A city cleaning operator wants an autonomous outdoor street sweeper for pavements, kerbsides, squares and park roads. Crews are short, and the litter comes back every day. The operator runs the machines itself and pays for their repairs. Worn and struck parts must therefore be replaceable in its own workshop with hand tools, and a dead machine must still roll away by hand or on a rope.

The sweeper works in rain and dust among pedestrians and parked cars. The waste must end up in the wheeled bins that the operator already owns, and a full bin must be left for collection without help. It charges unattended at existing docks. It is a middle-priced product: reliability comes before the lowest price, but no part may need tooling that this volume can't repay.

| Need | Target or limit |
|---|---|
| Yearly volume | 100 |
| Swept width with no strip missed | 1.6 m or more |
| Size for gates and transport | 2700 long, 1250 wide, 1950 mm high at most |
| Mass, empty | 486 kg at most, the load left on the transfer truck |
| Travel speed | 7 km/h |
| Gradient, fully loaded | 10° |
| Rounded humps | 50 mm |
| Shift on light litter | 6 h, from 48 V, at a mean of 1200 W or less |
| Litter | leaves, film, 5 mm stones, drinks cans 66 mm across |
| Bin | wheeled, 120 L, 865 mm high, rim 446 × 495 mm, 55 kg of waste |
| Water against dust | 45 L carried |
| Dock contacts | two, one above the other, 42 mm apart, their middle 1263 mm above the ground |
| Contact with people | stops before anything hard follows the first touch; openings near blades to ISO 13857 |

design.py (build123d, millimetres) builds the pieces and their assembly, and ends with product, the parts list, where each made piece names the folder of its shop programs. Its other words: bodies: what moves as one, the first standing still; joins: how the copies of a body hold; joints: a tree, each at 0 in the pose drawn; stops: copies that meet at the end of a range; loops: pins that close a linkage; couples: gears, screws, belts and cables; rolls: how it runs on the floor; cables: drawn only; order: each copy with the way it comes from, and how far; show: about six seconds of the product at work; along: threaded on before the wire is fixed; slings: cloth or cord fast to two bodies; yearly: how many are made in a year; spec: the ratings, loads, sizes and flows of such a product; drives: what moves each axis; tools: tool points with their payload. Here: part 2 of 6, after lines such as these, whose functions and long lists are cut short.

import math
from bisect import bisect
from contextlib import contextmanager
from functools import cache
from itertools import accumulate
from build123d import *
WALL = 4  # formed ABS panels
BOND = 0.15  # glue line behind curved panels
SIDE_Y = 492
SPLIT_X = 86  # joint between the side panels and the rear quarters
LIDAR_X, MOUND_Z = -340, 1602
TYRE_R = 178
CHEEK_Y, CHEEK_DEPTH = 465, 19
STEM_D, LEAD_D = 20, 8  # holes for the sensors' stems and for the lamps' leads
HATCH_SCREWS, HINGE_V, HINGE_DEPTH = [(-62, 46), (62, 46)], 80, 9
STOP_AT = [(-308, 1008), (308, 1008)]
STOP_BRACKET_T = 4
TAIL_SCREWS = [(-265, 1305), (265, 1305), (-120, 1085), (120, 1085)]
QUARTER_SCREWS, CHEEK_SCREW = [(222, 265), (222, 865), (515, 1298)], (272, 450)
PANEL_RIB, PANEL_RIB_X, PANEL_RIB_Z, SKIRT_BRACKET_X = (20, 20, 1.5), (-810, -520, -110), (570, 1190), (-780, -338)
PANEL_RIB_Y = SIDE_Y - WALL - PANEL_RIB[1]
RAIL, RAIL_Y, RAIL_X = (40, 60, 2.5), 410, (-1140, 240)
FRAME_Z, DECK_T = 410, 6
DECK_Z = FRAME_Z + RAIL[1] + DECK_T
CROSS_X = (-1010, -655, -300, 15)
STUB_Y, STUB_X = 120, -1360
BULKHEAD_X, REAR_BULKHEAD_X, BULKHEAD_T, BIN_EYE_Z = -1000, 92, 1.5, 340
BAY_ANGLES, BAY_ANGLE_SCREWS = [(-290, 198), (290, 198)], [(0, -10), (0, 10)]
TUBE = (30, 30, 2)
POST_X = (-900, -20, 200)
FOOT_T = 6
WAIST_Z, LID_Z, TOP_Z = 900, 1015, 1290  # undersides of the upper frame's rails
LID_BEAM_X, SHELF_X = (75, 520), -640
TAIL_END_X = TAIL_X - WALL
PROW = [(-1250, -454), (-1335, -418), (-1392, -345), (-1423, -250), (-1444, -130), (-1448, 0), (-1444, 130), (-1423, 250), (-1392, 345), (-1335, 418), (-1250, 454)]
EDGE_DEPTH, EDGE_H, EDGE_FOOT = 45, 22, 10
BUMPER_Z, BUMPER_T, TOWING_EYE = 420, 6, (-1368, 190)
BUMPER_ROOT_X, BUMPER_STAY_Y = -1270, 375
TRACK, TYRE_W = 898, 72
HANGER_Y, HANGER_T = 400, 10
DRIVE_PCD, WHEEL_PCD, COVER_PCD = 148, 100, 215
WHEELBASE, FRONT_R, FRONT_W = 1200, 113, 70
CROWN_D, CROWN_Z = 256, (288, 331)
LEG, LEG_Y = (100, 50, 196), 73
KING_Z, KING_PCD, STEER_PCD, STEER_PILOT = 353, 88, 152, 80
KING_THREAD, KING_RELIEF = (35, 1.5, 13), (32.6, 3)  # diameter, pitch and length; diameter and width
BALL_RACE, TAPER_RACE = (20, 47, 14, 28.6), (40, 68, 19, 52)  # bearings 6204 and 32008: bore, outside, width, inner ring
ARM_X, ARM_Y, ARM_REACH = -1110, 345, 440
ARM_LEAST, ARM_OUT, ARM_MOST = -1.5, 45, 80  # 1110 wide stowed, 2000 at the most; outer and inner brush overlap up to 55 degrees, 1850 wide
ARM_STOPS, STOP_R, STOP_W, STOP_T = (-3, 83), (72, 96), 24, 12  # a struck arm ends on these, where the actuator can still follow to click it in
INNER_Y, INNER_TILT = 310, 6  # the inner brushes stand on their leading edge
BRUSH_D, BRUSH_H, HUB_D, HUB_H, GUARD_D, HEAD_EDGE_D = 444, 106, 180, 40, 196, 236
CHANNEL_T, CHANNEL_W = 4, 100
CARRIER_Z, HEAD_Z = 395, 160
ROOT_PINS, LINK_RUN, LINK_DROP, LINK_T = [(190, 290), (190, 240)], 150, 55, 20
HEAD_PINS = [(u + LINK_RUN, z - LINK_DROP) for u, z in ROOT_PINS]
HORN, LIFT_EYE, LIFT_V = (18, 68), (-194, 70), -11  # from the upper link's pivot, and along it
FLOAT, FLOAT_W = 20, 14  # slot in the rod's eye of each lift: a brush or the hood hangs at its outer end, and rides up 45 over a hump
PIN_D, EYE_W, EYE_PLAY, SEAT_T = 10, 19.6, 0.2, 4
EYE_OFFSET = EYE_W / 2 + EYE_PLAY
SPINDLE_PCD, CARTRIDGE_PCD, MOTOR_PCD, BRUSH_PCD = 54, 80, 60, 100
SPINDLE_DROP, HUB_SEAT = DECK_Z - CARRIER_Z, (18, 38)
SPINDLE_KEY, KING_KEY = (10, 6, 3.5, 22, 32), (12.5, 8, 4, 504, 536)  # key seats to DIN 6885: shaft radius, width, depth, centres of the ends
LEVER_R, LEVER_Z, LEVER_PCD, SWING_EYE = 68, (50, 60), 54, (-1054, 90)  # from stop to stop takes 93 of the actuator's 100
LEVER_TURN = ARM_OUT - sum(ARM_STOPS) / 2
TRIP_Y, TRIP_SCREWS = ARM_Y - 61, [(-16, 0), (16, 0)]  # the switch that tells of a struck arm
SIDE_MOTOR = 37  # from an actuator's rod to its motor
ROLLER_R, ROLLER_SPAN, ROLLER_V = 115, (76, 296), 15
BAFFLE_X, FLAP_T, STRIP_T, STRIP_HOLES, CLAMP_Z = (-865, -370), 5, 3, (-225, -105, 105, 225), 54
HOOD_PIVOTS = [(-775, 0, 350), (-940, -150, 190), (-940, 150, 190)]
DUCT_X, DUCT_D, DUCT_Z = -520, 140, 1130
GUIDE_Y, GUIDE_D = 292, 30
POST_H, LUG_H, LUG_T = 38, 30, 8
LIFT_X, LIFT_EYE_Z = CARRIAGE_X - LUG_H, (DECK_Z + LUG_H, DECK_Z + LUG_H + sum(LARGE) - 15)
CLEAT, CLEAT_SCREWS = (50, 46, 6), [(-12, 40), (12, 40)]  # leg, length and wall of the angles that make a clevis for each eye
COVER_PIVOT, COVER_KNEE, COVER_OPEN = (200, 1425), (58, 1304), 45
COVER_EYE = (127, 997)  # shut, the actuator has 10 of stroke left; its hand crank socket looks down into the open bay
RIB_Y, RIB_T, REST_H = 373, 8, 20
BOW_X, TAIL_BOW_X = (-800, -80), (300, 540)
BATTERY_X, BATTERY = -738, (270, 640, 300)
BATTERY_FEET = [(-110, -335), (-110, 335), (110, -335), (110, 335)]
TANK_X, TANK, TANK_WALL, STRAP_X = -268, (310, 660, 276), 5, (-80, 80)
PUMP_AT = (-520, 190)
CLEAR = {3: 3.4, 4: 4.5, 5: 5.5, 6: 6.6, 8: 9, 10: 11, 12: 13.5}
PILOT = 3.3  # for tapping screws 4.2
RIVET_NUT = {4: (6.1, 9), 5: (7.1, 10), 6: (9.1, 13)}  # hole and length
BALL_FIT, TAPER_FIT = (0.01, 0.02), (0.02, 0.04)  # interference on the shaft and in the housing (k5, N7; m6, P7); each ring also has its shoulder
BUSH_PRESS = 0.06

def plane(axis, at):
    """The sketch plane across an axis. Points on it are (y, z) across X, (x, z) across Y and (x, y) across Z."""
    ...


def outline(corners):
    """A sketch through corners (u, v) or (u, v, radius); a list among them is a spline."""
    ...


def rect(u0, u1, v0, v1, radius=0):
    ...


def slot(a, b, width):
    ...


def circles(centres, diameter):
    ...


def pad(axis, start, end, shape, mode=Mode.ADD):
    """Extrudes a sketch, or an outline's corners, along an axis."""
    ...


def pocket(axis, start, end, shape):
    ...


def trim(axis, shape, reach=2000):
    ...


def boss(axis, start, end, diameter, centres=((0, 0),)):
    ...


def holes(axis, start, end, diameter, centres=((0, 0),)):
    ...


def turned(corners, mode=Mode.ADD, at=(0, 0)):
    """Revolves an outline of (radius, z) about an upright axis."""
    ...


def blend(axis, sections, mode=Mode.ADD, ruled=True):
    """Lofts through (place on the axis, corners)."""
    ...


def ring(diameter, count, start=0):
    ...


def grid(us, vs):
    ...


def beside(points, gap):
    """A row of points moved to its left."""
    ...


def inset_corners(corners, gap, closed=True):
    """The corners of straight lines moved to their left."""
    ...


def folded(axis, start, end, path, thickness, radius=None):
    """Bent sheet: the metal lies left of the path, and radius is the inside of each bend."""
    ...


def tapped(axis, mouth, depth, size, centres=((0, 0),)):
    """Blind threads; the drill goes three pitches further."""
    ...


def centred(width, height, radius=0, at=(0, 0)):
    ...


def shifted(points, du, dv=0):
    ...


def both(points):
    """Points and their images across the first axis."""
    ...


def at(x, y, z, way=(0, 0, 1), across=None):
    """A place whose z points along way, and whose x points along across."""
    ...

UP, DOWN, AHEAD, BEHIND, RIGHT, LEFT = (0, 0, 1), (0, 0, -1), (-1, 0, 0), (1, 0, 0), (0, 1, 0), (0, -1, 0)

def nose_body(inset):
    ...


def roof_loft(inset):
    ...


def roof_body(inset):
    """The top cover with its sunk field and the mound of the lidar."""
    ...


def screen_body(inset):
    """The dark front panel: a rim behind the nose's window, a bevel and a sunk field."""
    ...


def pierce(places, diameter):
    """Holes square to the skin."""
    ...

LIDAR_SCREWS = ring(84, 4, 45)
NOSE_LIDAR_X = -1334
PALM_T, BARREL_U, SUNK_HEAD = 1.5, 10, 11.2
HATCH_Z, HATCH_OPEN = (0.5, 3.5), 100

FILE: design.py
def make_hinge_leaf():
    """The fixed half of a concealed torque hinge; its pin lies along x."""
    with BuildPart() as leaf:
        face = HINGE_DEPTH - WALL
        pad("Z", face - 3, face, rect(-15, 15, 5, 22, 1))
        for start in (-15, 6.2):
            pad("X", start, start + 8.8, [(-4.5, -4.5, 4), (8, -4.5, 4), (8, face), (-4.5, face)])
        boss("X", -7, 7, 4)
    return leaf.part


def make_hinge_flap():
    """A swan neck that reaches round the edge of the opening."""
    with BuildPart() as flap:
        face, screw = HINGE_DEPTH + HATCH_Z[0], HATCH_SCREWS[0][1] - HINGE_V
        elbow = ring(56, 1, 180 + HATCH_OPEN)[0]
        boss("X", -6, 6, 59)
        holes("X", -6, 6, 53)
        trim("X", [(0, 0), (0, face), (-40, face), (-40, -60), (2 * elbow[0], 2 * elbow[1])], 10)
        pad("X", -6, 6, slot((0, 0), elbow, 3.4))
        boss("X", -6, 6, 8.6)
        pad("Z", face - 5, face, rect(-6, 6, screw - 6, screw + 7))
        holes("X", -6, 6, 4.1)
        holes("Z", face - 5, face, 4, [(0, screw)])
    return flap.part


# ---------------------------------------------------------------- standard parts
def make_cap_screw(size, length):
    head = {3: 5.5, 4: 7, 5: 8.5, 6: 10, 8: 13, 10: 16, 12: 18}[size]
    with BuildPart() as screw:
        turned([(0, -length), (size / 2 - 0.5, -length), (size / 2, 0.5 - length), (size / 2, 0), (head / 2, 0), (head / 2, 0.9 * size), (head / 2 - size / 10, size), (0, size)])
        pocket("Z", 0.45 * size, size, ring(0.92 * size, 6))
    return screw.part


def make_button_screw(size, length):
    with BuildPart() as screw:
        turned([(0, -length), (size / 2 - 0.5, -length), (size / 2, 0.5 - length), (size / 2, 0), (0.95 * size, 0), (0.95 * size, 0.15 * size), (0.45 * size, 0.55 * size), (0, 0.55 * size)])
        pocket("Z", 0.2 * size, size, ring(0.69 * size, 6))
    return screw.part


def make_countersunk_screw(length):
    with BuildPart() as screw:
        turned([(0, -length), (2, -length), (2.5, 0.5 - length), (2.5, 2.5 - SUNK_HEAD / 2), (SUNK_HEAD / 2, 0), (0, 0)])
        pocket("Z", -2, 0, ring(3.5, 6))
    return screw.part


def make_nut(size, height, collar=0):
    """The collar holds a nylon ring."""
    flats = {5: 8, 8: 13}[size]
    with BuildPart() as nut:
        pad("Z", 0, height, ring(flats / math.cos(math.radians(30)), 6))
        boss("Z", 0, height + collar, flats - 1)
        holes("Z", 0, height + collar, size)
    return nut.part


def make_rivet_nut(size, grip):
    """As set in a sheet of the thickness grip."""
    hole, length = RIVET_NUT[size]
    with BuildPart() as nut:
        boss("Z", -length, 0, hole)
        boss("Z", -4.5, -grip, hole + 3)
        holes("Z", -length, 0, size)
        holes("Z", -4, 0, size + 0.8)
    return nut.part


def make_tapping_screw(length):
    with BuildPart() as screw:
        turned([(0, -length), (0.4, -length), (2.1, 3.4 - length), (2.1, 0), (4, 0), (4, 2), (2.6, 3.5), (0, 3.5)])
        for size in ((4, 1), (1, 4)):
            pocket("Z", 1.6, 3.5, centred(*size))
    return screw.part


SHOULDER, SHOULDER_THREAD = 2 * EYE_OFFSET, 13  # ISO 7379


def make_shoulder_screw():
    with BuildPart() as screw:
        turned([(0, -SHOULDER - SHOULDER_THREAD), (4, -SHOULDER - SHOULDER_THREAD), (4, -SHOULDER), (4.98, -SHOULDER), (4.98, 0), (8, 0), (8, 7), (0, 7)])
        pocket("Z", 3, 7, ring(5.8, 6))
    return screw.part


def make_e_clip():
    with BuildPart() as clip:
        turned(rect(4, 8, 0, 1))
        pocket("Z", 0, 1, [(0, -3.2), (9, -3.6), (9, 3.6), (0, 3.2)])
    return clip.part


def sleeve(bore, outside, length, edge=0.0):
    with BuildPart() as part:
        turned(rect(bore / 2, outside / 2, 0, length))
        if edge:
            chamfer(part.edges().filter_by(GeomType.CIRCLE), edge)
    return part.part


def make_seat_washer():
    return sleeve(8.4, 23, SEAT_T)


def make_inner_ring(race):
    return sleeve(race[0], race[3], race[2])


def make_outer_ring(race):
    return sleeve(race[3] + 0.2, race[1], race[2])


def make_key(width, height, length):
    """DIN 6885 A; it stands on x = 0, along z."""
    with BuildPart() as key:
        pad("X", 0, height, slot((0, (width - length) / 2), (0, (length - width) / 2), width))
    return key.part


def key_seat(radius, width, depth, start, end):
    pocket("X", radius - depth, radius + 1, slot((0, start), (0, end), width))


def keyed_bore(start, end, bore=20, key=6, depth=2.8):
    """A hub's bore and keyway to DIN 6885."""
    holes("Z", start, end, bore)
    pocket("Z", start, end, rect(0, bore / 2 + depth, -key / 2, key / 2))


def make_actuator_body(size, float_slot=0, motor_turn=0, hand_crank=False):
    """The rear eye lies at the origin, with its pin along y; the rod leaves along z, and the motor lies beside it."""
    closed, stroke = size[0] - float_slot, size[1]
    with BuildPart() as body:
        pad("Y", -EYE_W / 2, EYE_W / 2, [(-11, 23), (-11, -11, 10), (11, -11, 10), (11, 23)])
        pad("Z", 22, 48, Rot(0, 0, motor_turn) * outline(rect(-19, SIDE_MOTOR + 19, -19, 19, 16)))
        boss("Z", 48, closed - 24, 32)
        turned([(0, 48), (18, 48), (18, 122, 4), (0, 122)], at=ring(2 * SIDE_MOTOR, 1, motor_turn)[0])
        holes("Z", closed - stroke - 52, closed, 18.2)
        if hand_crank:
            pocket("Z", 22, 32, shifted(ring(7, 6), SIDE_MOTOR))  # a hexagon key 6 to ISO 2936 winds it without power
        holes("Y", -EYE_W, EYE_W, PIN_D + 0.05)
    return body.part


def make_actuator_rod(size, float_slot=0):
    eye = lambda width: slot((0, 0), (0, -float_slot), width) if float_slot else circles([(0, 0)], width)
    with BuildPart() as rod:
        boss("Z", -size[1] - 50 - float_slot, -4 - float_slot, 18)
        pad("Y", -EYE_W / 2, EYE_W / 2, eye(22))
        pocket("Y", -EYE_W, EYE_W, eye(FLOAT_W if float_slot else PIN_D + 0.05))
    return rod.part


def make_float_bush():
    return sleeve(PIN_D + 0.1, FLOAT_W - 0.1, EYE_W, 0.3)


def tapped_post(height):
    with BuildPart() as post:
        turned([(0, 0), (14.5, 0), (15, 0.5), (15, height - 0.5), (14.5, height), (0, height)])
        tapped("Z", 0, 16, 8)
        tapped("Z", height, -16, 8)
    return post.part


def make_post():
    return tapped_post(POST_H)


def make_swing_post():
    return tapped_post(LEVER_Z[1])


def make_lug():
    with BuildPart() as lug:
        pad("Z", 0, LUG_T, [(-LUG_H, -15), (15, -15, 14), (15, 15, 14), (-LUG_H, 15)])
        holes("Z", 0, LUG_T, 8)
    return lug.part


def grommet(bore, hole, wall, lip):
    with BuildPart() as rubber:
        inner, r = bore / 2, hole / 2
        turned([(inner, -wall - 2), (r + lip, -wall - 2), (r + lip, -wall), (r, -wall), (r, 0), (r + 3, 0), (r + 3, 3), (inner, 3)])
    return rubber.part


def make_grommet():
    return grommet(44, 50, DECK_T, 2)


def make_small_grommet():
    return grommet(4, 16.5, FRONT_WALL_T - 0.4, 0.8)


def make_sleeve_grommet():
    with BuildPart() as rubber:
        add(grommet(13, 16.5, TUBE[2], 0.8))
        turned(rect(6.5, 7.9, -212, 0))
    return rubber.part


# ---------------------------------------------------------------- chassis
def tube(section, length):
    """A hollow section along z."""
    width, height, wall = section
    pad("Z", 0, length, centred(width, height, 1.5 * wall))
    pocket("Z", 0, length, centred(width - 2 * wall, height - 2 * wall, 0.5 * wall))


def vented_tube(section, length):
    with BuildPart() as member:
        tube(section, length)
        holes("X", 0, section[0], 4.5, [(0, 40)])
    return member.part


def make_side_rail():
    with BuildPart() as rail:
        tube(RAIL, RAIL_X[1] - RAIL_X[0])
        holes("Y", -RAIL[1], 0, RIVET_NUT[5][0], [(0, x - RAIL_X[0]) for x in SKIRT_BRACKET_X])
    return rail.part


def make_cross_member():
    return vented_tube(RAIL, 2 * RAIL_Y - RAIL[0])


def make_nose_member():
    return vented_tube(RAIL, CROSS_X[0] - RAIL[0] / 2 - STUB_X)


FOOT_SCREWS = [(-12, -40), (12, -40)]
NOSE_POSTS = [(-1290, 250), (-1235, 345)]
SILL_T, TONGUE_Y, TONGUE_W = 5, 375, 16
SILL_X = [x + (PANEL_RIB[0] + SILL_T) / 2 for x in PANEL_RIB_X]
DECK_WAYS = both([(-1190, 215), (-560, 330), (-70, 160)])
STRAP_Y = TANK[1] / 2 + 24


def make_deck():
    with BuildPart() as deck:
        through = (-DECK_T, 0)
        edge = RAIL_Y + RAIL[0] / 2 - 6
        pad("Z", *through, both([(76, 340, 20), (RAIL_X[1], 340, 5), (RAIL_X[1], edge, 5), (RAIL_X[0], edge), (-1240, 400, 60), (-1325, 325, 60), (-1372, 150, 60)]))
        for y in (-225, -75, 75, 225):
            pocket("Z", *through, centred(262, 126, 20, (TANK_X, y)))
        for y in (-188, 188):
            pocket("Z", *through, centred(174, 226, 20, (BATTERY_X - 32, y)))
        holes("Z", *through, DUCT_D + 0.4, [(DUCT_X, 0)])
        holes("Z", *through, 50, DECK_WAYS)
        holes("Z", *through, STEER_PILOT + 0.4, [(-WHEELBASE, 0)])
        holes("Z", *through, CLEAR[10], shifted(ring(STEER_PCD, 4, 45), -WHEELBASE))
        holes("Z", *through, 62.4, both([(ARM_X, ARM_Y)]))
        holes("Z", *through, CLEAR[8], both([SWING_EYE, *NOSE_POSTS, (POST_X[1], GUIDE_Y)]))
        holes("Z", *through, 6, [*both([*shifted(ring(CARTRIDGE_PCD, 4, 45), ARM_X, ARM_Y), *(p for x in POST_X for p in shifted(FOOT_SCREWS, x, RAIL_Y)), (NOSE_LIDAR_X + 36, 20),
                                        *grid([TANK_X + x for x in STRAP_X], [STRAP_Y])]), *shifted(BATTERY_FEET, BATTERY_X)])
        holes("Z", *through, 8, shifted(both(CLEAT_SCREWS), LIFT_X))
        holes("Z", *through, 14, [(LIFT_X - SIDE_MOTOR, 0)])  # for the bin lift's hand crank
        for centre in both(grid(SILL_X, [TONGUE_Y])):
            pocket("Z", *through, centred(2 * SILL_T, TONGUE_W + 0.4, 1, centre))
        holes("Z", *through, 5, [*both(shifted(TRIP_SCREWS, ARM_X, TRIP_Y)), *shifted([(-42, 0), (42, 0)], *PUMP_AT), *shifted([(-42, 0), (42, 0)], PUMP_AT[0], -PUMP_AT[1])])
    return deck.part


def make_drive_hanger():
    with BuildPart() as plate:
        top = FRAME_Z - TYRE_R
        pad("Z", 0, HANGER_T, [(-170, top), (-88, -92, 70), (92, -92, 70), (92, top)])
        holes("Z", 0, HANGER_T, 120.4)
        holes("Z", 0, HANGER_T, 50, [(-25, 135)])
        holes("Z", 0, HANGER_T, 10, ring(DRIVE_PCD, 6, 30))
    return plate.part


def make_rear_bulkhead():
    with BuildPart() as plate:
        pad("Z", 0, BULKHEAD_T, rect(-HANGER_Y, HANGER_Y, 156, FRAME_Z - 2, 4))
        holes("Z", 0, BULKHEAD_T, STEM_D, [(0, BIN_EYE_Z)])
        holes("Z", 0, BULKHEAD_T, CLEAR[5], [p for centre in BAY_ANGLES for p in shifted(BAY_ANGLE_SCREWS, *centre)])
    return plate.part


def make_bay_angle():
    with BuildPart() as angle:
        folded("X", -19, 19, [(-30, 24), (-30, 0), (20, 0)], 3)
        holes("Z", 0, 3, CLEAR[5], BAY_ANGLE_SCREWS)
    return angle.part


def make_front_bulkhead():
    with BuildPart() as plate:
        folded("Y", -210, 210, [(0, FRAME_Z), (0, 166), (30, 166)], BULKHEAD_T)
    return plate.part


GUARD_Y, BUFFER_Z, GUARD_RIB_Z = 370, (240, 380), (160, 295, 334)


def make_wheel_guard():
    with BuildPart() as guard:
        folded("Z", 124, FRAME_Z, [(-30, -60), (0, -60), (0, 60), (-30, 60)], 3)
        holes("X", -3, 0, RIVET_NUT[5][0], grid([0], BUFFER_Z))
    return guard.part


def make_guard_rib():
    with BuildPart() as rib:
        pad("Z", 0, 3, slot((-47, 0), (47, 0), 14))
    return rib.part


def make_buffer():
    with BuildPart() as buffer:
        pad("Z", 0, 30, centred(104, 56, 10))
        fillet(buffer.faces().sort_by(Axis.Z)[-1].edges(), 6)
        holes("Z", 0, 30, CLEAR[5])
        holes("Z", 8, 30, 14)
    return buffer.part


def make_towing_eye():
    with BuildPart() as eye:
        pad("Z", 0, LUG_T, [(-15, 0), (-15, -50, 4), (15, -50, 4), (15, 0)])
        holes("Z", 0, LUG_T, 14, [(0, -28)])
    return eye.part


def make_bumper_plate():
    """It is welded across the nose members' ends and along their flanks."""
    with BuildPart() as plate:
        flank = STUB_Y + RAIL[0] / 2
        back = both([(-1228, 404, 5), (-1228, 368, 5), (-1275, 362, 20), (-1325, 250, 30), (BUMPER_ROOT_X, 205, 10), (BUMPER_ROOT_X, flank), (STUB_X, flank)])
        pad("Z", BUMPER_Z - BUMPER_T / 2, BUMPER_Z + BUMPER_T / 2, [beside(PROW, EDGE_FOOT - EDGE_DEPTH - 0.5), *back])
    return plate.part


def make_bumper_web():
    """It backs a towing eye, and ties it and the bumper plate to the deck."""
    with BuildPart() as web:
        eye, low, high, deck, rear = TOWING_EYE[0] + LUG_T, BUMPER_Z - BUMPER_T / 2 - 0.4, BUMPER_Z + BUMPER_T / 2, DECK_Z - DECK_T, BUMPER_ROOT_X + 22
        pad("Y", -BUMPER_T / 2, BUMPER_T / 2, [(eye, low), (eye, low - 15), (rear, low - 8, 8), (rear, deck), (eye + 5, deck), (eye - 20, high), (BUMPER_ROOT_X + 1, high), (BUMPER_ROOT_X + 1, low)])
    return web.part


def make_bumper_stay():
    """It hangs the bumper plate's corner from the deck."""
    with BuildPart() as stay:
        low, deck = BUMPER_Z + BUMPER_T / 2, DECK_Z - DECK_T
        pad("Y", -BUMPER_T / 2, BUMPER_T / 2, [(-1295, low), (-1232, low), (-1180, deck), (-1258, deck)])
    return stay.part


def make_carrier_pad():
    with BuildPart() as plate:
        pad("Z", 0, FRAME_Z - CARRIER_Z, centred(80, 80, 6))
        holes("Z", 0, FRAME_Z - CARRIER_Z, 6, ring(SPINDLE_PCD, 4, 45))
    return plate.part


# ---------------------------------------------------------------- upper frame
POST_Z = DECK_Z + FOOT_T
BRACKET_Z, CHEEK_BRACKET_Z = (620, 1230), (540, 815)
SPAN = 2 * RAIL_Y - TUBE[0]
MOUNT_Y = 345


def make_foot():
    with BuildPart() as foot:
        pad("Z", 0, FOOT_T, rect(-23, 23, -54, 22, 5))
        holes("Z", 0, FOOT_T, CLEAR[6], [*FOOT_SCREWS, (0, 0)])
    return foot.part


def make_upright():
    return vented_tube(TUBE, TOP_Z - POST_Z)


def make_rear_upright():
    with BuildPart() as post:
        tube(TUBE, TOP_Z - POST_Z)
        holes("X", -TUBE[0], 0, RIVET_NUT[5][0], [(0, z - POST_Z) for z in BRACKET_Z])
        holes("X", 0, TUBE[0], RIVET_NUT[5][0], [(0, z - POST_Z) for z in CHEEK_BRACKET_Z])
    return post.part


TOP_START = POST_X[0] - TUBE[0] / 2


def make_top_rail():
    with BuildPart() as rail:
        tube(TUBE, TAIL_END_X - TOP_START)
        bows = [(0, x - TOP_START) for x in TAIL_BOW_X]
        holes("Y", 0, TUBE[1], CLEAR[4], bows)
        holes("Y", 0, TUBE[1], RIVET_NUT[5][0], [(0, x - TOP_START) for x in PANEL_RIB_X])
        holes("Y", -TUBE[1], 0, 11, bows)  # the screws' heads pass this wall
    return rail.part


def make_waist_rail():
    return vented_tube(TUBE, POST_X[1] - POST_X[0] - TUBE[0])


def make_short_rail():
    return vented_tube(TUBE, POST_X[2] - POST_X[1] - TUBE[0])


def make_tail_rail():
    return vented_tube(TUBE, LID_BEAM_X[1] - POST_X[2])


def make_tail_post():
    return vented_tube(TUBE, TOP_Z - LID_Z - TUBE[1])


def make_cross_tube():
    return vented_tube(TUBE, SPAN)


def make_mast_beam():
    with BuildPart() as beam:
        tube(TUBE, SPAN)
        rods = [(0, SPAN / 2 + s * GUIDE_Y) for s in (-1, 1)]
        holes("Y", -TUBE[1], 0, CLEAR[8], rods)
        holes("Y", 0, TUBE[1], 14, rods)
    return beam.part


def nutted_beam(y):
    with BuildPart() as beam:
        tube(TUBE, SPAN)
        holes("Y", 0, TUBE[1], RIVET_NUT[6][0], [(0, SPAN / 2 + s * y) for s in (-1, 1)])
    return beam.part


def make_shelf_beam():
    return nutted_beam(MOUNT_Y)


def make_brow_beam():
    return nutted_beam(RIB_Y + RIB_T / 2)


def make_tail_beam():
    with BuildPart() as beam:
        tube(TUBE, SPAN)
        holes("X", -TUBE[0], 0, RIVET_NUT[5][0], [(0, SPAN / 2 + y) for y, _ in TAIL_SCREWS[:2]])
    return beam.part


def bonded_bracket(leg):
    """An angle with one leg bonded to a panel at y = 0; the other lies on z = 0 and reaches the frame."""
    with BuildPart() as bracket:
        reach = SIDE_Y - WALL - RAIL_Y
        folded("X", -25, 25, [(0, -leg), (0, 3), (-reach - 12, 3)], 3, 4)
        holes("Z", 0, 3, CLEAR[5], [(0, -reach)])
    return bracket.part


def make_panel_bracket():
    return bonded_bracket(45)


def make_skirt_bracket():
    return bonded_bracket(250)


def make_cheek_tab():
    """It caps a side rail's rear end; its flange lies behind the cheek at z = 0."""
    with BuildPart() as tab:
        end = RAIL_X[1] - CHEEK_SCREW[0]
        folded("Y", -18, 18, [(12, 0), (end, 0), (end, RAIL_Y - RAIL[0] / 2 + WALL - CHEEK_Y)], 3)
        holes("Z", -3, 0, RIVET_NUT[5][0])
    return tab.part


def make_quarter_bracket():
    """Its flange lies behind the panel at z = 0."""
    with BuildPart() as bracket:
        folded("Y", -15, 15, [(9, 0), (-8, 0), (-25, -17), (-25, RAIL_Y + TUBE[0] / 2 + WALL - SIDE_Y)], 3)
        holes("Z", -3, 0, RIVET_NUT[5][0])
    return bracket.part


def make_panel_rib():
    with BuildPart() as rib:
        tube(PANEL_RIB, PANEL_RIB_Z[1] - PANEL_RIB_Z[0])
    return rib.part


def make_panel_hanger():
    """From a rib's inner face at y = 0 up onto the top rail at z = 0."""
    with BuildPart() as hanger:
        reach = PANEL_RIB_Y - RAIL_Y
        folded("X", -20, 20, [(-reach - 12, 0), (-38, 0), (-3, -100), (-3, -190)], 3, 4)
        holes("Z", 0, 3, CLEAR[5], [(0, -reach)])
    return hanger.part


def make_sill_bracket():
    """From the side of a rib down to a tongue that drops into the deck."""
    with BuildPart() as bracket:
        inner, outer = (TONGUE_Y - PANEL_RIB_Y + s * TONGUE_W / 2 for s in (-1, 1))
        tongue = [(inner, -8), (inner + 4, -14), (outer - 4, -14), (outer, -8), (outer, 1)]
        pad("X", -SILL_T / 2, SILL_T / 2, [(16, 160), (-8, 160, 8), (inner, 25, 10), *tongue, (outer + 20, 1, 8), (16, 96, 8)])
    return bracket.part


def make_cheek_bracket():
    with BuildPart() as bracket:
        reach = CHEEK_Y - WALL - RAIL_Y
        folded("X", -25, 25, [(-reach - 12, 0), (-22, 0), (-22, 36), (0, 36), (0, 70)], 2)
        holes("Z", 0, 2, CLEAR[5], [(0, -reach)])
    return bracket.part


def make_tail_bracket():
    with BuildPart() as bracket:
        folded("Y", -15, 15, [(LID_BEAM_X[1] - 8 - TAIL_END_X, 0), (0, 0), (0, 54)], 3)
        holes("X", -3, 0, RIVET_NUT[5][0], [(0, TAIL_SCREWS[2][1] - LID_Z - TUBE[1])])
    return bracket.part


def make_stop_bracket():
    """The stop button's nut clamps the rear panel's wing to it."""
    with BuildPart() as bracket:
        button = STOP_AT[0][1] - LID_Z - TUBE[1]
        folded("Y", -25, 25, [(0, button - 24), (0, STOP_BRACKET_T), (LID_BEAM_X[1] - 12 - TAIL_END_X, STOP_BRACKET_T)], STOP_BRACKET_T)
        holes("X", -STOP_BRACKET_T, 0, 23, [(0, button)])
    return bracket.part


def skin_line(body, starts, way, gap=BOND):
    """Points of a former's edge: for each pair of starts on its two faces, as far along way as both stay inside a body."""
    def reach(start):
        return min(d for point, _ in body.find_intersection_points(Axis(start, way)) if (d := (point - Vector(start)).dot(Vector(way))) > 0)
    return [Vector(pair[0]) + Vector(way) * (min(map(reach, pair)) - gap) for pair in starts]


FORMER_T, GUTTER_X = 8, SPLIT_X + 15


def make_nose_former():
    z = DECK_Z + POST_H
    way = Vector(-1, 1, 0).normalized()
    edge = skin_line(nose_body(WALL), [[(-1300 + 14 * k, 200 + 20 * k, z + t) for t in (0, FORMER_T)] for k in range(9)], way)
    with BuildPart() as former:
        pad("Z", -FORMER_T / 2, FORMER_T / 2, [[(p.X, p.Y) for p in edge], (-1210, 345, 10), (-1280, 222, 10)])
        holes("Z", -FORMER_T, FORMER_T, CLEAR[8], NOSE_POSTS)
    return former.part


STAY_AT = (TOP_START - LUG_H, TOP_Z + TUBE[1] / 2)


def make_panel_stay():
    edge = skin_line(screen_body(WALL), [[(-1100, y, z) for y in (-FORMER_T / 2, FORMER_T / 2)] for z in range(1275, 1356, 20)], AHEAD)
    with BuildPart() as stay:
        pad("Y", -FORMER_T / 2, FORMER_T / 2, [[(p.X, p.Z) for p in edge], (STAY_AT[0] + 18, STAY_AT[1] + 18, 10), (STAY_AT[0] + 18, STAY_AT[1] - 18, 10)])
        holes("Y", -FORMER_T, FORMER_T, CLEAR[8], [STAY_AT])
    return stay.part


def roof_line(body, x, thickness, half):
    return [(p.Y, p.Z) for p in skin_line(body, [[(x + t, half * k / 10, 1362) for t in (-thickness / 2, thickness / 2)] for k in range(-10, 11)], UP)]


def tail_bow(x):
    """A former under the rear roof, which stands on the top rails."""
    edge, foot, leg = roof_line(roof_loft(WALL), x, 10, RAIL_Y + 12), TOP_Z + TUBE[1], RAIL_Y - TUBE[0] / 2
    with BuildPart() as bow:
        pad("X", -5, 5, [edge, (RAIL_Y + 12, foot), (leg, foot), (leg, foot + 55, 20), [(y, z - 24) for y, z in edge[-3:1:-1]], (-leg, foot + 55, 20), (-leg, foot), (-RAIL_Y - 12, foot)])
        holes("Z", foot, foot + 18, PILOT, both([(0, RAIL_Y)]))
    return bow.part


def make_rain_gutter():
    """It lies under the seam behind the top cover, and leads rain past the fan to the flanks."""
    edge = roof_line(roof_loft(WALL), GUTTER_X, 6, 350)
    with BuildPart() as gutter:
        for start, end, top in ((-3, 3, 0), (-31, 3, -15), (-31, -28, -6)):
            pad("X", start, end, [shifted(edge, 0, top), shifted(edge[::-1], 0, -18)])
    return gutter.part


def make_middle_bow():
    return tail_bow(TAIL_BOW_X[0])


def make_tail_bow():
    return tail_bow(TAIL_BOW_X[1])


# ---------------------------------------------------------------- top cover's frame
RIB_Z = (1385, 1425)
COVER_RESTS = both([(POST_X[0], RIB_Y + RIB_T / 2)])  # the actuator draws the ribs' toes down on two buffers, and stops on its current


def make_cover_rib():
    (px, pz), (kx, kz) = COVER_PIVOT, COVER_KNEE
    with BuildPart() as rib:
        pad("Y", 0, RIB_T, slot(COVER_PIVOT, COVER_KNEE, 32))
        x, z = POST_X[0], TOP_Z + TUBE[1] + REST_H - 1
        toe = [(BOW_X[0] - 15, RIB_Z[1], 20), (x - 10, z + 22, 8), (x - 10, z, 3), (x + 14, z, 3), (BOW_X[0] - 20, RIB_Z[0], 20)]
        pad("Y", 0, RIB_T, [(kx - 10, kz - 12), (kx + 14, kz + 18), (-50, RIB_Z[1], 40), *toe, (-68, RIB_Z[0], 20)])
        for ends in ((BOW_X[0] + 40, LIDAR_X - 50), (LIDAR_X + 50, BOW_X[1] - 50)):
            pocket("Y", 0, RIB_T, slot(*grid(ends, [sum(RIB_Z) / 2]), 16))
        holes("Y", 0, RIB_T, 16, [(px, pz)])
        holes("Y", 0, RIB_T, 8, [(kx, kz)])
    return rib.part


def make_cover_buffer():
    with BuildPart() as buffer:
        turned([(0, -12), (3, -12), (3, 0), (12.5, 0), (12.5, REST_H, 2), (0, REST_H)])
    return buffer.part


def cover_bow(x):
    edge = roof_line(roof_body(WALL), x, 3, 280)
    with BuildPart() as bow:
        pad("X", -1.5, 1.5, [edge, (RIB_Y, RIB_Z[1]), (RIB_Y, RIB_Z[0]), [(y, z - 40) for y, z in edge[-2:0:-1]], (-RIB_Y, RIB_Z[0]), (-RIB_Y, RIB_Z[1])])
    return bow.part


def make_front_bow():
    return cover_bow(BOW_X[0])


def make_rear_bow():
    return cover_bow(BOW_X[1])


def make_lidar_beam():
    with BuildPart() as beam:
        tube(TUBE, 2 * RIB_Y)
        holes("Y", -TUBE[1], TUBE[1], 16, [(0, RIB_Y)])
    return beam.part


MAST_Z = (sum(RIB_Z) / 2 + TUBE[1] / 2, MOUND_Z - WALL - 4)


def make_lidar_mast():
    return vented_tube(TUBE, MAST_Z[1] - MAST_Z[0])


def make_lidar_plate():
    with BuildPart() as plate:
        boss("Z", 0, 4, 170)
        holes("Z", 0, 4, STEM_D)
        holes("Z", 0, 4, CLEAR[5], LIDAR_SCREWS)
    return plate.part


def make_hinge_lug():
    with BuildPart() as lug:
        pad("Z", 0, LUG_T, [(-40, TOP_Z + 5 - COVER_PIVOT[1], 4), (40, TOP_Z + 5 - COVER_PIVOT[1], 4), (13, 15, 12), (-13, 15, 12)])
        holes("Z", 0, LUG_T, 8)
    return lug.part


def make_cover_lug():
    """It lies round the cross tube's lower corner, and carries the cover actuator's lower eye."""
    with BuildPart() as lug:
        (x, z), front, rear, top = COVER_EYE, LID_BEAM_X[0] - TUBE[0] / 2, LID_BEAM_X[0] + TUBE[0] / 2, LID_Z + 20
        pad("Y", 0, LUG_T, [(front, LID_Z), (front, z - 15, 20), (x + 15, z - 15, 14), (x + 15, z + 14, 14), (rear + 9, z + 12, 3), (rear + 6, top), (rear, top), (rear, LID_Z)])
        holes("Y", 0, LUG_T, 8, [COVER_EYE])
    return lug.part


def make_hinge_bush():
    return sleeve(PIN_D + 0.1, 16 + BUSH_PRESS, EYE_W, 0.5)


# ---------------------------------------------------------------- rear wheels: z points outward from the hanger's face
HUB_FACE = 52
TYRE_Z = (TRACK / 2 - HANGER_Y - TYRE_W / 2, TRACK / 2 - HANGER_Y + TYRE_W / 2)
RIM_R = 130


def make_drive_reducer():
    with BuildPart() as case:
        turned([(12, -90), (58, -90), (60, -88), (60, 0), (85, 0), (85, 10), (56, 10), (52, 38), (35.1, 38), (35.1, -20), (48, -20), (48, -80), (12, -80)])
        holes("Z", 0, 10, CLEAR[10], ring(DRIVE_PCD, 6, 30))
    return case.part


def make_drive_hub():
    with BuildPart() as hub:
        turned([(0, -40), (10, -40), (10, -78), (46, -78), (46, -20.2), (35, -20.2), (35, 38.2), (64, 38.2), (64, HUB_FACE), (30, HUB_FACE), (30, HUB_FACE + 7), (29, HUB_FACE + 8), (0, HUB_FACE + 8)])
        holes("Z", 38, HUB_FACE, 12, ring(WHEEL_PCD, 5))
    return hub.part


def make_drive_motor():
    with BuildPart() as motor:
        turned([(9.1, -90), (55, -90), (55, -225, 4), (9.1, -225), (9.1, -212), (31, -212), (31, -103), (9.1, -103)])
        for z in range(-205, -110, 14):
            turned(rect(51, 56, z, z + 6), Mode.SUBTRACT)
    return motor.part

def make_drive_rotor():
    with BuildPart() as rotor:
        turned([(0, -41), (9, -41), (9, -103.2), (30, -103.2), (30, -211.8), (9, -211.8), (9, -238), (36, -238), (36, -244), (9, -244), (9, -280), (0, -280)])
    return rotor.part


def make_drive_brake():
    with BuildPart() as brake:
        turned([(10, -225), (48, -225), (48, -268, 3), (10, -268), (10, -244.3), (38, -244.3), (38, -237.7), (10, -237.7)])
    return brake.part


def make_drive_encoder():
    with BuildPart() as encoder:
        turned([(9.5, -268), (29, -268), (29, -294, 4), (0, -294), (0, -282), (9.5, -282)])
    return encoder.part


def make_rear_tyre():
    with BuildPart() as tyre:
        turned([(RIM_R, TYRE_Z[0]), (TYRE_R, TYRE_Z[0], 9), (TYRE_R, TYRE_Z[1], 9), (RIM_R, TYRE_Z[1])])
    return tyre.part


def make_rear_rim():
    with BuildPart() as rim:
        turned([(30.1, HUB_FACE), (RIM_R - 5, HUB_FACE), (RIM_R - 5, TYRE_Z[0]), (RIM_R, TYRE_Z[0]), (RIM_R, TYRE_Z[1]), (RIM_R - 5, TYRE_Z[1]), (RIM_R - 5, HUB_FACE + 7), (30.1, HUB_FACE + 7)])
        boss("Z", HUB_FACE + 7, TYRE_Z[1] + 1, 16, ring(COVER_PCD, 5))
        holes("Z", TYRE_Z[1] - 14, TYRE_Z[1] + 1, 5, ring(COVER_PCD, 5))
        holes("Z", HUB_FACE, HUB_FACE + 7, CLEAR[12], ring(WHEEL_PCD, 5))
    return rim.part


WHEEL_COVER_R, WHEEL_COVER_T = 160, 3
WELL = [(86, -12), (132, -29), (132, 29), (86, 12)]


def wheel_dome(inset):
    with BuildPart(mode=Mode.PRIVATE) as dome:
        rim, flank = WHEEL_COVER_R - inset, 0.35 * inset
        turned([(0, 0), (rim, 0), (rim - 0.4, 8 - 0.85 * inset, 5 - inset), [(150, 10 - inset), (115, 16 - inset), (68 + flank, 20 - inset)],
                (64 + flank, 17.5 - inset), (48 - flank, 17.5 - inset), (44 - flank, 21 - inset), (0, 21 - inset)])
        for k in range(5):
            well = [(plane("Z", z) * outline([(u, v, 6 + grow) for u, v, _ in inset_corners(WELL, -grow)])).face() for z, grow in ((3 - 1.1 * inset, 0.38 * inset), (22, 16 + 1.28 * inset))]
            loft([face.rotate(Axis.Z, 72 * k) for face in well], ruled=True, mode=Mode.SUBTRACT)
        if not inset:
            crown = dome.faces().filter_by(GeomType.REVOLUTION).sort_by(SortBy.AREA)[-1]
            fillet([edge for edge in crown.edges() if edge.geom_type != GeomType.CIRCLE and abs((edge @ 0).Y) + abs((edge @ 1).Y) > 0.01], WHEEL_COVER_T)
    return dome.part


def make_wheel_cover():
    with BuildPart() as cover:
        add(wheel_dome(0))
        add(wheel_dome(WHEEL_COVER_T), mode=Mode.SUBTRACT)
        holes("Z", 0, 4, CLEAR[5], ring(COVER_PCD, 5))
    return cover.part


# ---------------------------------------------------------------- front wheel and steering
LEG_SCREWS = [(-28, 0), (28, 0)]
AXLE_HALF, FRONT_HUB = LEG_Y + LEG[1] / 2, 40
STEER_TOP, KING_SEAT, QUILL_Z = 566, DECK_Z - DECK_T - 1, 7


def make_front_tyre():
    with BuildPart() as tyre:
        turned([(80, -FRONT_W / 2), (FRONT_R, -FRONT_W / 2, 15), (FRONT_R, FRONT_W / 2, 15), (80, FRONT_W / 2)])
        with Locations((0, 0, -21), (0, 0, 21)), PolarLocations(FRONT_R, 8, 22.5):
            Box(10, 26, 34, mode=Mode.SUBTRACT)
    return tyre.part


def make_front_rim():
    with BuildPart() as rim:
        seat, r = FRONT_HUB - BALL_RACE[2], (BALL_RACE[1] - BALL_FIT[1]) / 2
        turned(both([(20, seat), (r, seat), (r, FRONT_HUB), (32, FRONT_HUB), (35, 6), (72, 6), (75, FRONT_W / 2), (80, FRONT_W / 2)]))
        holes("Z", -6, 6, 26, ring(107, 6))
    return rim.part


def make_front_axle():
    with BuildPart() as axle:
        end = AXLE_HALF - 0.5
        turned(both([(0, end), (9, end), (9.99, end - 1)]))
        tapped("Z", end, -20, 8)
        tapped("Z", -end, 20, 8)
    return axle.part


def make_spacer():
    return sleeve(20.1, 26, 8, 0.3)


def washer(size, diameter, thickness):
    with BuildPart() as disc:
        boss("Z", 0, thickness, diameter)
        holes("Z", 0, thickness, CLEAR[size])
    return disc.part


def make_end_washer():
    return washer(8, 34, 3)


def make_small_washer():
    return washer(5, 20, 2)


def make_fork_leg():
    with BuildPart() as leg:
        pad("Z", -LEG[2], 0, centred(*LEG[:2], 4))
        holes("Y", -LEG[1], LEG[1], 20, [(0, FRONT_R - CROWN_Z[0])])
        holes("X", -LEG[0], LEG[0], 16, [(0, -82)])
        tapped("Z", 0, -25, 10, LEG_SCREWS)
    return leg.part


def make_fork_crown():
    with BuildPart() as crown:
        r, h = CROWN_D / 2, CROWN_Z[1] - CROWN_Z[0]
        turned([(0, 0), (r - 1, 0), (r, 1), (r, h - 2), (r - 2, h), (20.5, h), (20, h - 0.5), (20, h - 6), (0, h - 6)])
        holes("Z", 0, h, 20)
        holes("Z", 0, h, CLEAR[10], both(shifted(LEG_SCREWS, 0, LEG_Y)))
        tapped("Z", h, -18, 8, ring(KING_PCD, 4, 45))
    return crown.part


def make_kingpin(relieved=True):
    """The lower cone is pressed on; the upper one slides, so that the shaft nut draws it onto the spacer that sets the bearings."""
    with BuildPart() as pin:
        base, top, tight, sliding = CROWN_Z[1], STEER_TOP - 1, (TAPER_RACE[0] + TAPER_FIT[0]) / 2, (TAPER_RACE[0] - 0.02) / 2
        cone, thread, end = KING_Z + TAPER_RACE[2], KING_THREAD[0] / 2, KING_SEAT + KING_THREAD[2]
        turned([(0, base - 5), (19, base - 5), (19.98, base - 4), (19.98, base), (55, base), (55, base + 10), (24, base + 10), (24, KING_Z), (tight, KING_Z), (tight, cone), (sliding, cone + 2),
                (sliding, KING_SEAT - 1), (19, KING_SEAT), (thread, KING_SEAT), (thread, end - 1), (thread - 1, end), (12.49, end), (12.49, top - 1), (11.5, top), (0, top)])
        if relieved:
            turned(rect(KING_RELIEF[0] / 2, thread + 1, KING_SEAT, KING_SEAT + KING_RELIEF[1]), Mode.SUBTRACT)
        holes("Z", base, base + 10, CLEAR[8], ring(KING_PCD, 4, 45))
        key_seat(*KING_KEY)
    return pin.part


def make_shaft_nut():
    with BuildPart() as nut:
        turned([(KING_THREAD[0] / 2, 0), (23, 0), (26, 1.5), (26, 7), (22, 7), (22, 10), (KING_THREAD[0] / 2, 10)])
        with Locations((0, 0, 5)), PolarLocations(26, 4):
            Box(5, 5, 10, mode=Mode.SUBTRACT)
    return nut.part


def make_cone_spacer():
    """Faced to length at assembly, for 1 kN of preload."""
    return sleeve(TAPER_RACE[0] + 0.2, 50, DECK_Z - DECK_T - KING_Z - 2 * TAPER_RACE[2], 0.5)


def make_steering_housing():
    with BuildPart() as housing:
        h, r, w = DECK_Z - DECK_T - KING_Z, (TAPER_RACE[1] - TAPER_FIT[1]) / 2, TAPER_RACE[2]
        turned([(r + 1, 0), (69, 0), (70, 1), (70, h - 20), (88, h - 20), (88, h), (STEER_PILOT / 2, h), (STEER_PILOT / 2, h + 4), (STEER_PILOT / 2 - 1, h + 5),
                (r + 1, h + 5), (r, h + 4), (r, h - w), (30, h - w), (30, w), (r, w), (r, 1)])
        holes("Z", h - 20, h, 10, ring(STEER_PCD, 4, 45))
    return housing.part


def make_steering_gearbox():
    with BuildPart() as case:
        pad("Z", 0, 10, centred(136, 136, 14))
        turned([(0, 10), (52, 10), (52, 86, 8), (0, 86)])
        pad("Y", -42, 42, centred(60, 60, 10, (50, 52)))
        boss("Z", -5, 0, TAPER_RACE[1] - 0.1)  # pilot in the housing's bore
        holes("Z", -5, QUILL_Z, 56)
        holes("Z", 0, 86, 45.2)
        holes("Z", 29.8, 70.2, 82)
        holes("Z", 0, 10, CLEAR[10], ring(STEER_PCD, 4, 45))
    return case.part


def make_steering_motor():
    with BuildPart() as motor:
        pad("Z", 86, 200, centred(60, 60, 8, (54, 0)))
        boss("Z", 82, 86, 24, [(66, 0)])
        boss("Z", 200, 228, 52, [(54, 0)])
    return motor.part


def make_steering_output():
    with BuildPart() as quill:
        boss("Z", QUILL_Z, STEER_TOP - DECK_Z, 45)
        boss("Z", 30, 70, 80)
        keyed_bore(QUILL_Z, STEER_TOP - DECK_Z, 25, 8, 3.3)
    return quill.part


# ---------------------------------------------------------------- bearing cartridge, shared by the arm pivots and the rollers
CARTRIDGE_Z = (-62, 10)


def make_cartridge():
    with BuildPart() as housing:
        (low, high), r, w = CARTRIDGE_Z, (BALL_RACE[1] - BALL_FIT[1]) / 2, BALL_RACE[2]
        turned([(r + 0.5, low), (30, low), (31, low + 1), (31, 0), (48, 0), (48, high - 1), (47, high), (r + 0.5, high), (r, high - 0.5), (r, high - w), (20, high - w), (20, low + w), (r, low + w), (r, low + 0.5)])
        holes("Z", 0, high, CLEAR[6], ring(CARTRIDGE_PCD, 4, 45))
    return housing.part


def make_distance_tube():
    """It takes the draw bolt's pull from one inner ring to the other, past the balls."""
    return sleeve(20.1, 26, CARTRIDGE_Z[1] - CARTRIDGE_Z[0] - 2 * BALL_RACE[2], 0.3)


def make_spindle():
    with BuildPart() as spindle:
        base, top, (low, high), bore, r = -SPINDLE_DROP, HUB_SEAT[1] - 0.5, CARTRIDGE_Z, CLEAR[8] / 2, (BALL_RACE[0] + BALL_FIT[0]) / 2
        turned([(bore, base), (34.5, base), (35, base + 0.5), (35, base + 10), (13, base + 10), (13, low), (r, low), (r, high), (9.98, high + 1), (9.98, top - 0.8), (9.2, top), (bore, top)])
        holes("Z", base, base + 10, 8.5, ring(SPINDLE_PCD, 2))  # for the roller's drive lugs
        holes("Z", base, base + 10, 6, ring(SPINDLE_PCD, 4, 45))
        tapped("Z", top, -20, 8)
        key_seat(*SPINDLE_KEY)
    return spindle.part


def make_swing_lever():
    with BuildPart() as lever:
        thickness = LEVER_Z[1] - LEVER_Z[0]
        pad("Z", 0, thickness, both([(LEVER_R + 14, 13, 11), (20, 38, 30), (-38, 38, 36)]))
        holes("Z", 0, thickness, 26)
        holes("Z", 0, thickness, CLEAR[5], ring(LEVER_PCD, 6, ARM_OUT + LEVER_TURN))
        holes("Z", 0, thickness, 8, [(LEVER_R, 0)])
    return lever.part


def make_torque_limiter():
    """Its sprung balls let a struck arm swing away either way, and click in again in one position only. Hub and flange as one"""
    with BuildPart() as limiter:
        low, high = HUB_SEAT[0], LEVER_Z[0]
        turned([(0, low), (14, low), (14, low + 2), (37, low + 2), (37, low + 6), (34, low + 6), (34, high), (18, high), (18, HUB_SEAT[1]), (0, HUB_SEAT[1])])
        keyed_bore(*HUB_SEAT)
        holes("Z", high - 10, high, 5, ring(LEVER_PCD, 6))
    return limiter.part


def make_trip_switch():
    """It looks along y at the limiter's switching ring."""
    with BuildPart() as switch:
        pad("Z", 0, 6, centred(44, 18, 3))
        pad("X", -8, 8, [(-9, 6), (9, 6), (9, 17), (22, 17), (22, 29), (-9, 29, 3)])
        holes("Z", 0, 6, CLEAR[5], TRIP_SCREWS)
    return switch.part


def make_swing_stop():
    """It lies round the tail of the right arm, and the stop finger meets one of its two horns."""
    def horn(angle, way, radius, beyond=0):
        point = Vector(radius, way * (STOP_W / 2 + beyond)).rotate(Axis.Z, -angle)
        return point.X, point.Y
    (near, tip), (least, most) = STOP_R, ARM_STOPS
    far, rim = tip + 4, CROSS_X[0] + RAIL[0] / 2 - ARM_X
    with BuildPart() as stop:
        pad("Z", -STOP_T / 2, STOP_T / 2, [horn(least, 1, near, STOP_W), horn(least, 1, near), horn(least, 1, far), (far, -far, 85), horn(most, -1, far), horn(most, -1, near),
                                         horn(most, -1, near, STOP_W), (*horn(most, -1, rim, STOP_W), 10), (rim, -rim - 4, 30), (rim, 42, 5)])
    return stop.part


def make_stop_finger():
    """On the carrier's tail; its fork lies round the spindle's flange."""
    with BuildPart() as finger:
        pad("Z", 0, STOP_T, both([(-8, 42), (-46, 42, 8), (-64, STOP_W / 2, 8), (-STOP_R[1], STOP_W / 2, 3)]))
        holes("Z", 0, STOP_T, 72)
    return finger.part


# ---------------------------------------------------------------- side brushes: x runs along the arm
LIFT_REAR = (ROOT_PINS[0][0] + LIFT_EYE[0], ROOT_PINS[0][1] + LIFT_EYE[1])
PIN_HOLE = PIN_D + 0.2
ROOT_COVER_SCREWS = [(190, -25), (190, 25)]
GUARD_SCREWS, HEAD_COVER_SCREWS = [(-58, 0), (58, 0)], grid((12, 42), (-76, 76))
SLEEVE_L = CHANNEL_W - 2 * CHANNEL_T - 1
CARRIER_X, CHEEKS = (-42, 212), (CHANNEL_W / 2, CHANNEL_T - CHANNEL_W / 2)


def channel(start, end, web, tip):
    """A bent U along x: the web's outer face at one height, the cheeks' tips at another."""
    half = math.copysign(CHANNEL_W / 2, web - tip)
    folded("X", start, end, [(half, tip), (half, web), (-half, web), (-half, tip)], CHANNEL_T)


def make_brush_carrier():
    with BuildPart() as carrier:
        pad("Z", CARRIER_Z - CHANNEL_T, CARRIER_Z, rect(*CARRIER_X, CHEEKS[1], -CHEEKS[1]))
        holes("Z", CARRIER_Z - CHANNEL_T, CARRIER_Z, CLEAR[6], ring(SPINDLE_PCD, 4, 45))
        holes("Z", CARRIER_Z - CHANNEL_T, CARRIER_Z, 22)
        holes("Z", CARRIER_Z - CHANNEL_T, CARRIER_Z, 4, ROOT_COVER_SCREWS)
    return carrier.part


def cheek_plate(corners, pins):
    with BuildPart() as plate:
        pad("Z", 0, CHANNEL_T, corners)
        holes("Z", 0, CHANNEL_T, PIN_HOLE, pins)
    return plate.part


def make_carrier_side():
    (rear, front), top = CARRIER_X, CARRIER_Z - CHANNEL_T / 2
    return cheek_plate([(rear, top), (rear, 345, 8), (135, 345, 15), (166, 220, 16), (front, 220, 16), (front, top)], [*ROOT_PINS, LIFT_REAR])


def make_head_bracket():
    with BuildPart() as bracket:
        channel(320, 512, HEAD_Z, 255)
        trim("Y", [(320, 150), (512, 150), (512, 192, 8), (400, 192, 15), (360, 255, 14), (320, 255, 14)])
        holes("Y", -CHANNEL_W, CHANNEL_W, PIN_HOLE, HEAD_PINS)
        web = (HEAD_Z, HEAD_Z + CHANNEL_T)
        holes("Z", *web, 40.3, [(ARM_REACH, 0)])
        holes("Z", *web, CLEAR[5], shifted(ring(MOTOR_PCD, 4, 45), ARM_REACH))
        holes("Z", *web, 4, shifted(GUARD_SCREWS, ARM_REACH))
    return bracket.part


BRUSH_TOE = ARM_REACH + BRUSH_D / 2 - 3
TILTED = Pos(BRUSH_TOE, 0, 0) * Rot(0, INNER_TILT, 0) * Pos(-BRUSH_TOE, 0, 0)
MOTOR_PLATE_X = (ARM_REACH - 55, ARM_REACH + 55)


def make_inner_head_plate():
    with BuildPart() as plate:
        web = (HEAD_Z, HEAD_Z + CHANNEL_T)
        pad("Z", *web, rect(*MOTOR_PLATE_X, CHEEKS[1], -CHEEKS[1]))
        holes("Z", *web, 40.3, [(ARM_REACH, 0)])
        holes("Z", *web, CLEAR[5], shifted(ring(MOTOR_PCD, 4, 45), ARM_REACH))
    return plate.part


def make_inner_head_side():
    rear, front, top = ((p.X, p.Z) for p in ((TILTED * Pos(u, 0, z)).position for u, z in ((355, HEAD_Z), (MOTOR_PLATE_X[1], HEAD_Z), (MOTOR_PLATE_X[1], HEAD_Z + 20))))
    return cheek_plate([(322, 168, 12), (356, 168, 8), rear, front, (*top, 8), (360, 255, 14), (322, 255, 14)], HEAD_PINS)


LINK_END = (LINK_RUN, -LINK_DROP)


def make_link():
    with BuildPart() as link:
        pad("Z", 0, LINK_T, slot((0, 0), LINK_END, 30))
        holes("Z", 0, LINK_T, 18, [(0, 0), LINK_END])
    return link.part


def make_crank_link():
    with BuildPart() as link:
        pad("Z", 0, LINK_T, slot((0, 0), LINK_END, 30))
        pad("Z", 0, LINK_T, slot((0, 0), HORN, 30))
        fillet(link.edges().filter_by(Axis.Z).sort_by_distance((18, 9, LINK_T / 2))[0], 10)
        holes("Z", 0, LINK_T, 18, [(0, 0), LINK_END])
        holes("Z", 0, LINK_T, 8, [HORN])
    return link.part


def make_link_bush():
    return sleeve(PIN_D + 0.1, 18 + BUSH_PRESS, SLEEVE_L, 0.5)


def make_eye_spacer():
    return sleeve(PIN_D + 0.2, 16, SLEEVE_L / 2 + LIFT_V - EYE_OFFSET, 0.3)


def make_long_eye_spacer():
    return sleeve(PIN_D + 0.2, 16, SLEEVE_L / 2 - LIFT_V - EYE_OFFSET, 0.3)


CLIP_GROOVE, PIN_PLAY = (8, 1.05), 0.6  # DIN 6799, size 8


def make_link_pin(span=CHANNEL_W):
    with BuildPart() as pin:
        r, groove = PIN_D / 2 - 0.03, -span - PIN_PLAY
        turned([(0, 3), (7.5, 3), (8, 2.5), (8, 0), (r, 0), (r, groove - 3.4), (r - 1, groove - 4.4), (0, groove - 4.4)])
        turned(rect(CLIP_GROOVE[0] / 2, PIN_D, groove - CLIP_GROOVE[1], groove), Mode.SUBTRACT)
    return pin.part


def make_brush_motor():
    with BuildPart() as motor:
        turned([(10.1, -3), (20, -3), (20, 0), (38, 0), (38, 44), (36, 46), (36, 96, 5), (0, 96), (0, 40.2), (22, 40.2), (22, 19.8), (10.1, 19.8)])
        holes("Z", 0, 12, 5, ring(MOTOR_PCD, 4, 45))
    return motor.part


MOTOR_Z = HEAD_Z + CHANNEL_T
SHAFT_END = BRUSH_H + 0.5 - MOTOR_Z  # short of the hub's face, so that the end screw clamps the hub


def make_brush_shaft():
    with BuildPart() as shaft:
        end, seat = SHAFT_END, BRUSH_H + HUB_H - MOTOR_Z
        turned([(0, end), (9.2, end), (9.99, end + 0.8), (9.99, seat), (13, seat), (13, -3.2), (10, -3.2), (10, 20), (21, 20), (21, 40), (0, 40)])
        pad("X", 6, 12.5, slot((0, end + 8), (0, seat - 8), 5.96))
        holes("Z", end, end + 20, 8)
    return shaft.part


def make_brush_hub(machined=True):
    with BuildPart() as hub:
        r = HUB_D / 2
        turned([(0, 0), (r - 1, 0, 6), (r, HUB_H), (r - 3, HUB_H), (r - 4.5, 4, 2), (14.4, 4, 1.5), (13.9, HUB_H), (0, HUB_H)])
        blend("Z", [(z, rect(8, 16.5 - gap, gap - 6.4, 6.4 - gap, 3)) for z, gap in ((2, 0), (HUB_H, 0.6))])
        for k in range(6):
            extrude((plane("X", 13) * outline([(-1.4, 2), (1.4, 2), (1, 24), (-1, 24)])).rotate(Axis.Z, 60 * k + 30), r - 16)
        for centre in ring(BRUSH_PCD, 3):
            turned([(0, 2), (4.8, 2), (4.5, 15), (0, 15)], at=centre)
            turned([(0, 0), (PILOT / 2, 0), (PILOT / 2 + 0.15, 15), (0, 15)], Mode.SUBTRACT, centre)
        holes("Z", 0, 4, 6, ring(42, 3, 60))  # drains
        turned([(0, 0), (9.4, 0), (9.8, HUB_H), (0, HUB_H)], Mode.SUBTRACT)
        blend("Z", [(z, rect(0, 12.2 + gap, -2.4 - gap, 2.4 + gap)) for z, gap in ((0, 0), (HUB_H, 0.4))], Mode.SUBTRACT)
        if machined:
            keyed_bore(0, HUB_H)  # reamed H7 and broached
    return hub.part


def make_disc_brush():
    with BuildPart() as brush:
        r = BRUSH_D / 2
        turned([(22, BRUSH_H), (86, BRUSH_H), (r, 7), (r - 3, 0), (r - 45, 0), (62, BRUSH_H - 12), (22, BRUSH_H - 12)])
        holes("Z", BRUSH_H - 12, BRUSH_H, CLEAR[4], ring(BRUSH_PCD, 3))
    return brush.part


GUARD_H, MOULDED, DRAFT = 12, 3, math.tan(math.radians(2))


def make_brush_guard():
    with BuildPart() as guard:
        r = GUARD_D / 2
        turned([(40, 0), (r, 0, 1), (r, -GUARD_H, 1), (r - MOULDED, -GUARD_H), (r - MOULDED, -MOULDED, 2), (40, -MOULDED)])
        for centre in HEAD_COVER_SCREWS:
            turned([(0, -1), (4.4, -1), (4.2, -GUARD_H), (0, -GUARD_H)], at=centre)
        holes("Z", -MOULDED, 0, CLEAR[4], GUARD_SCREWS)
        holes("Z", -GUARD_H, 0, PILOT, HEAD_COVER_SCREWS)
    return guard.part


def make_head_edge():
    """The guard's rim is a safety edge: it stands at least 15 proud of the head cover, whichever way the arm points."""
    with BuildPart() as edge:
        turned([(GUARD_D / 2, 0), (HEAD_EDGE_D / 2, 0, 5), (HEAD_EDGE_D / 2, -GUARD_H, 5), (GUARD_D / 2, -GUARD_H)])
    return edge.part


def drafted(plan, radius, base, low, high, inset):
    """Walls that lean in from a plan at the height of base."""
    blend("Z", [(z, [(u, v, radius - gap) for u, v, _ in inset_corners(plan, gap)]) for z in (low, high) for gap in [inset + (z - base) * DRAFT]])


HEAD_END = 536


def head_body(inset):
    with BuildPart(mode=Mode.PRIVATE) as body:
        drafted([(200, -68), (508, -68), (HEAD_END, -44), (HEAD_END, 44), (508, 68), (200, 68)], 26, HEAD_Z, HEAD_Z - inset, 320, inset)
        trim("Y", [(190, 150), (550, 150), [(550, 284 - inset), (400, 299 - inset), (190, 306 - inset)]])
        fillet(body.faces().sort_by(Axis.Z)[-1].edges(), 15 - inset)
    return body.part


NOZZLE_Z, NOZZLE_HOLE = 200, 8.4
NOZZLE = at(HEAD_END + 0.8 - (NOZZLE_Z - HEAD_Z) * DRAFT, 0, NOZZLE_Z, (1, 0, DRAFT))


def make_head_cover(drilled=True):
    with BuildPart() as cover:
        add(head_body(0))
        extrude(NOZZLE * outline([(-32, -50), (32, -50), (29, 55, 8), (-29, 55, 8)]), -2)
        pad("Z", HEAD_Z, HEAD_Z + MOULDED, rect(ARM_REACH + 3, ARM_REACH + 51, -84, 84, 6))
        add(head_body(2.5), mode=Mode.SUBTRACT)
        pocket("Y", -90, 90, [(180, 140), (560, 140), (560, HEAD_Z), (441, HEAD_Z), (410, 222, 30), (266, 228, 14), (260, 330), (180, 330)])
        holes("Z", HEAD_Z, HEAD_Z + MOULDED, CLEAR[4], shifted(HEAD_COVER_SCREWS, ARM_REACH))
        if drilled:
            pierce([NOZZLE], NOZZLE_HOLE)
    return cover.part


def make_nozzle():
    with BuildPart() as nozzle:
        turned([(1.5, -12), (4, -12), (4, 0), (8, 0), (8, 5), (4, 10), (0.5, 10), (0.5, 6), (1.5, 6)])
    return nozzle.part


ROOT_SKIRT_Z = 315
ROOT_HEEL_R = 55  # the raised inner brush's motor stands under this corner of the stowed arm's cover


def root_body(inset):
    with BuildPart(mode=Mode.PRIVATE) as body:
        drafted(rect(0, 244, -67, 67), 24, ROOT_SKIRT_Z, ROOT_SKIRT_Z - inset, CARRIER_Z + MOULDED - inset, inset)
        fillet(body.faces().sort_by(Axis.Z)[-1].edges(), 15 - inset)
    return body.part


def make_root_cover():
    with BuildPart() as cover:
        add(root_body(0))
        add(root_body(MOULDED), mode=Mode.SUBTRACT)
        trim("Y", [(37, 410), (40, ROOT_SKIRT_Z, ROOT_HEEL_R), (250, ROOT_SKIRT_Z), (250, 410)])
        holes("Z", CARRIER_Z, CARRIER_Z + MOULDED, CLEAR[4], ROOT_COVER_SCREWS)
    return cover.part


# ---------------------------------------------------------------- main rollers
BAFFLE_MID = sum(BAFFLE_X) / 2
V_SIN, V_COS = math.sin(math.radians(ROLLER_V)), math.cos(math.radians(ROLLER_V))
HOOD_PIN_Z = HOOD_PIVOTS[0][2] - LINK_DROP
FLAP_Z = 92
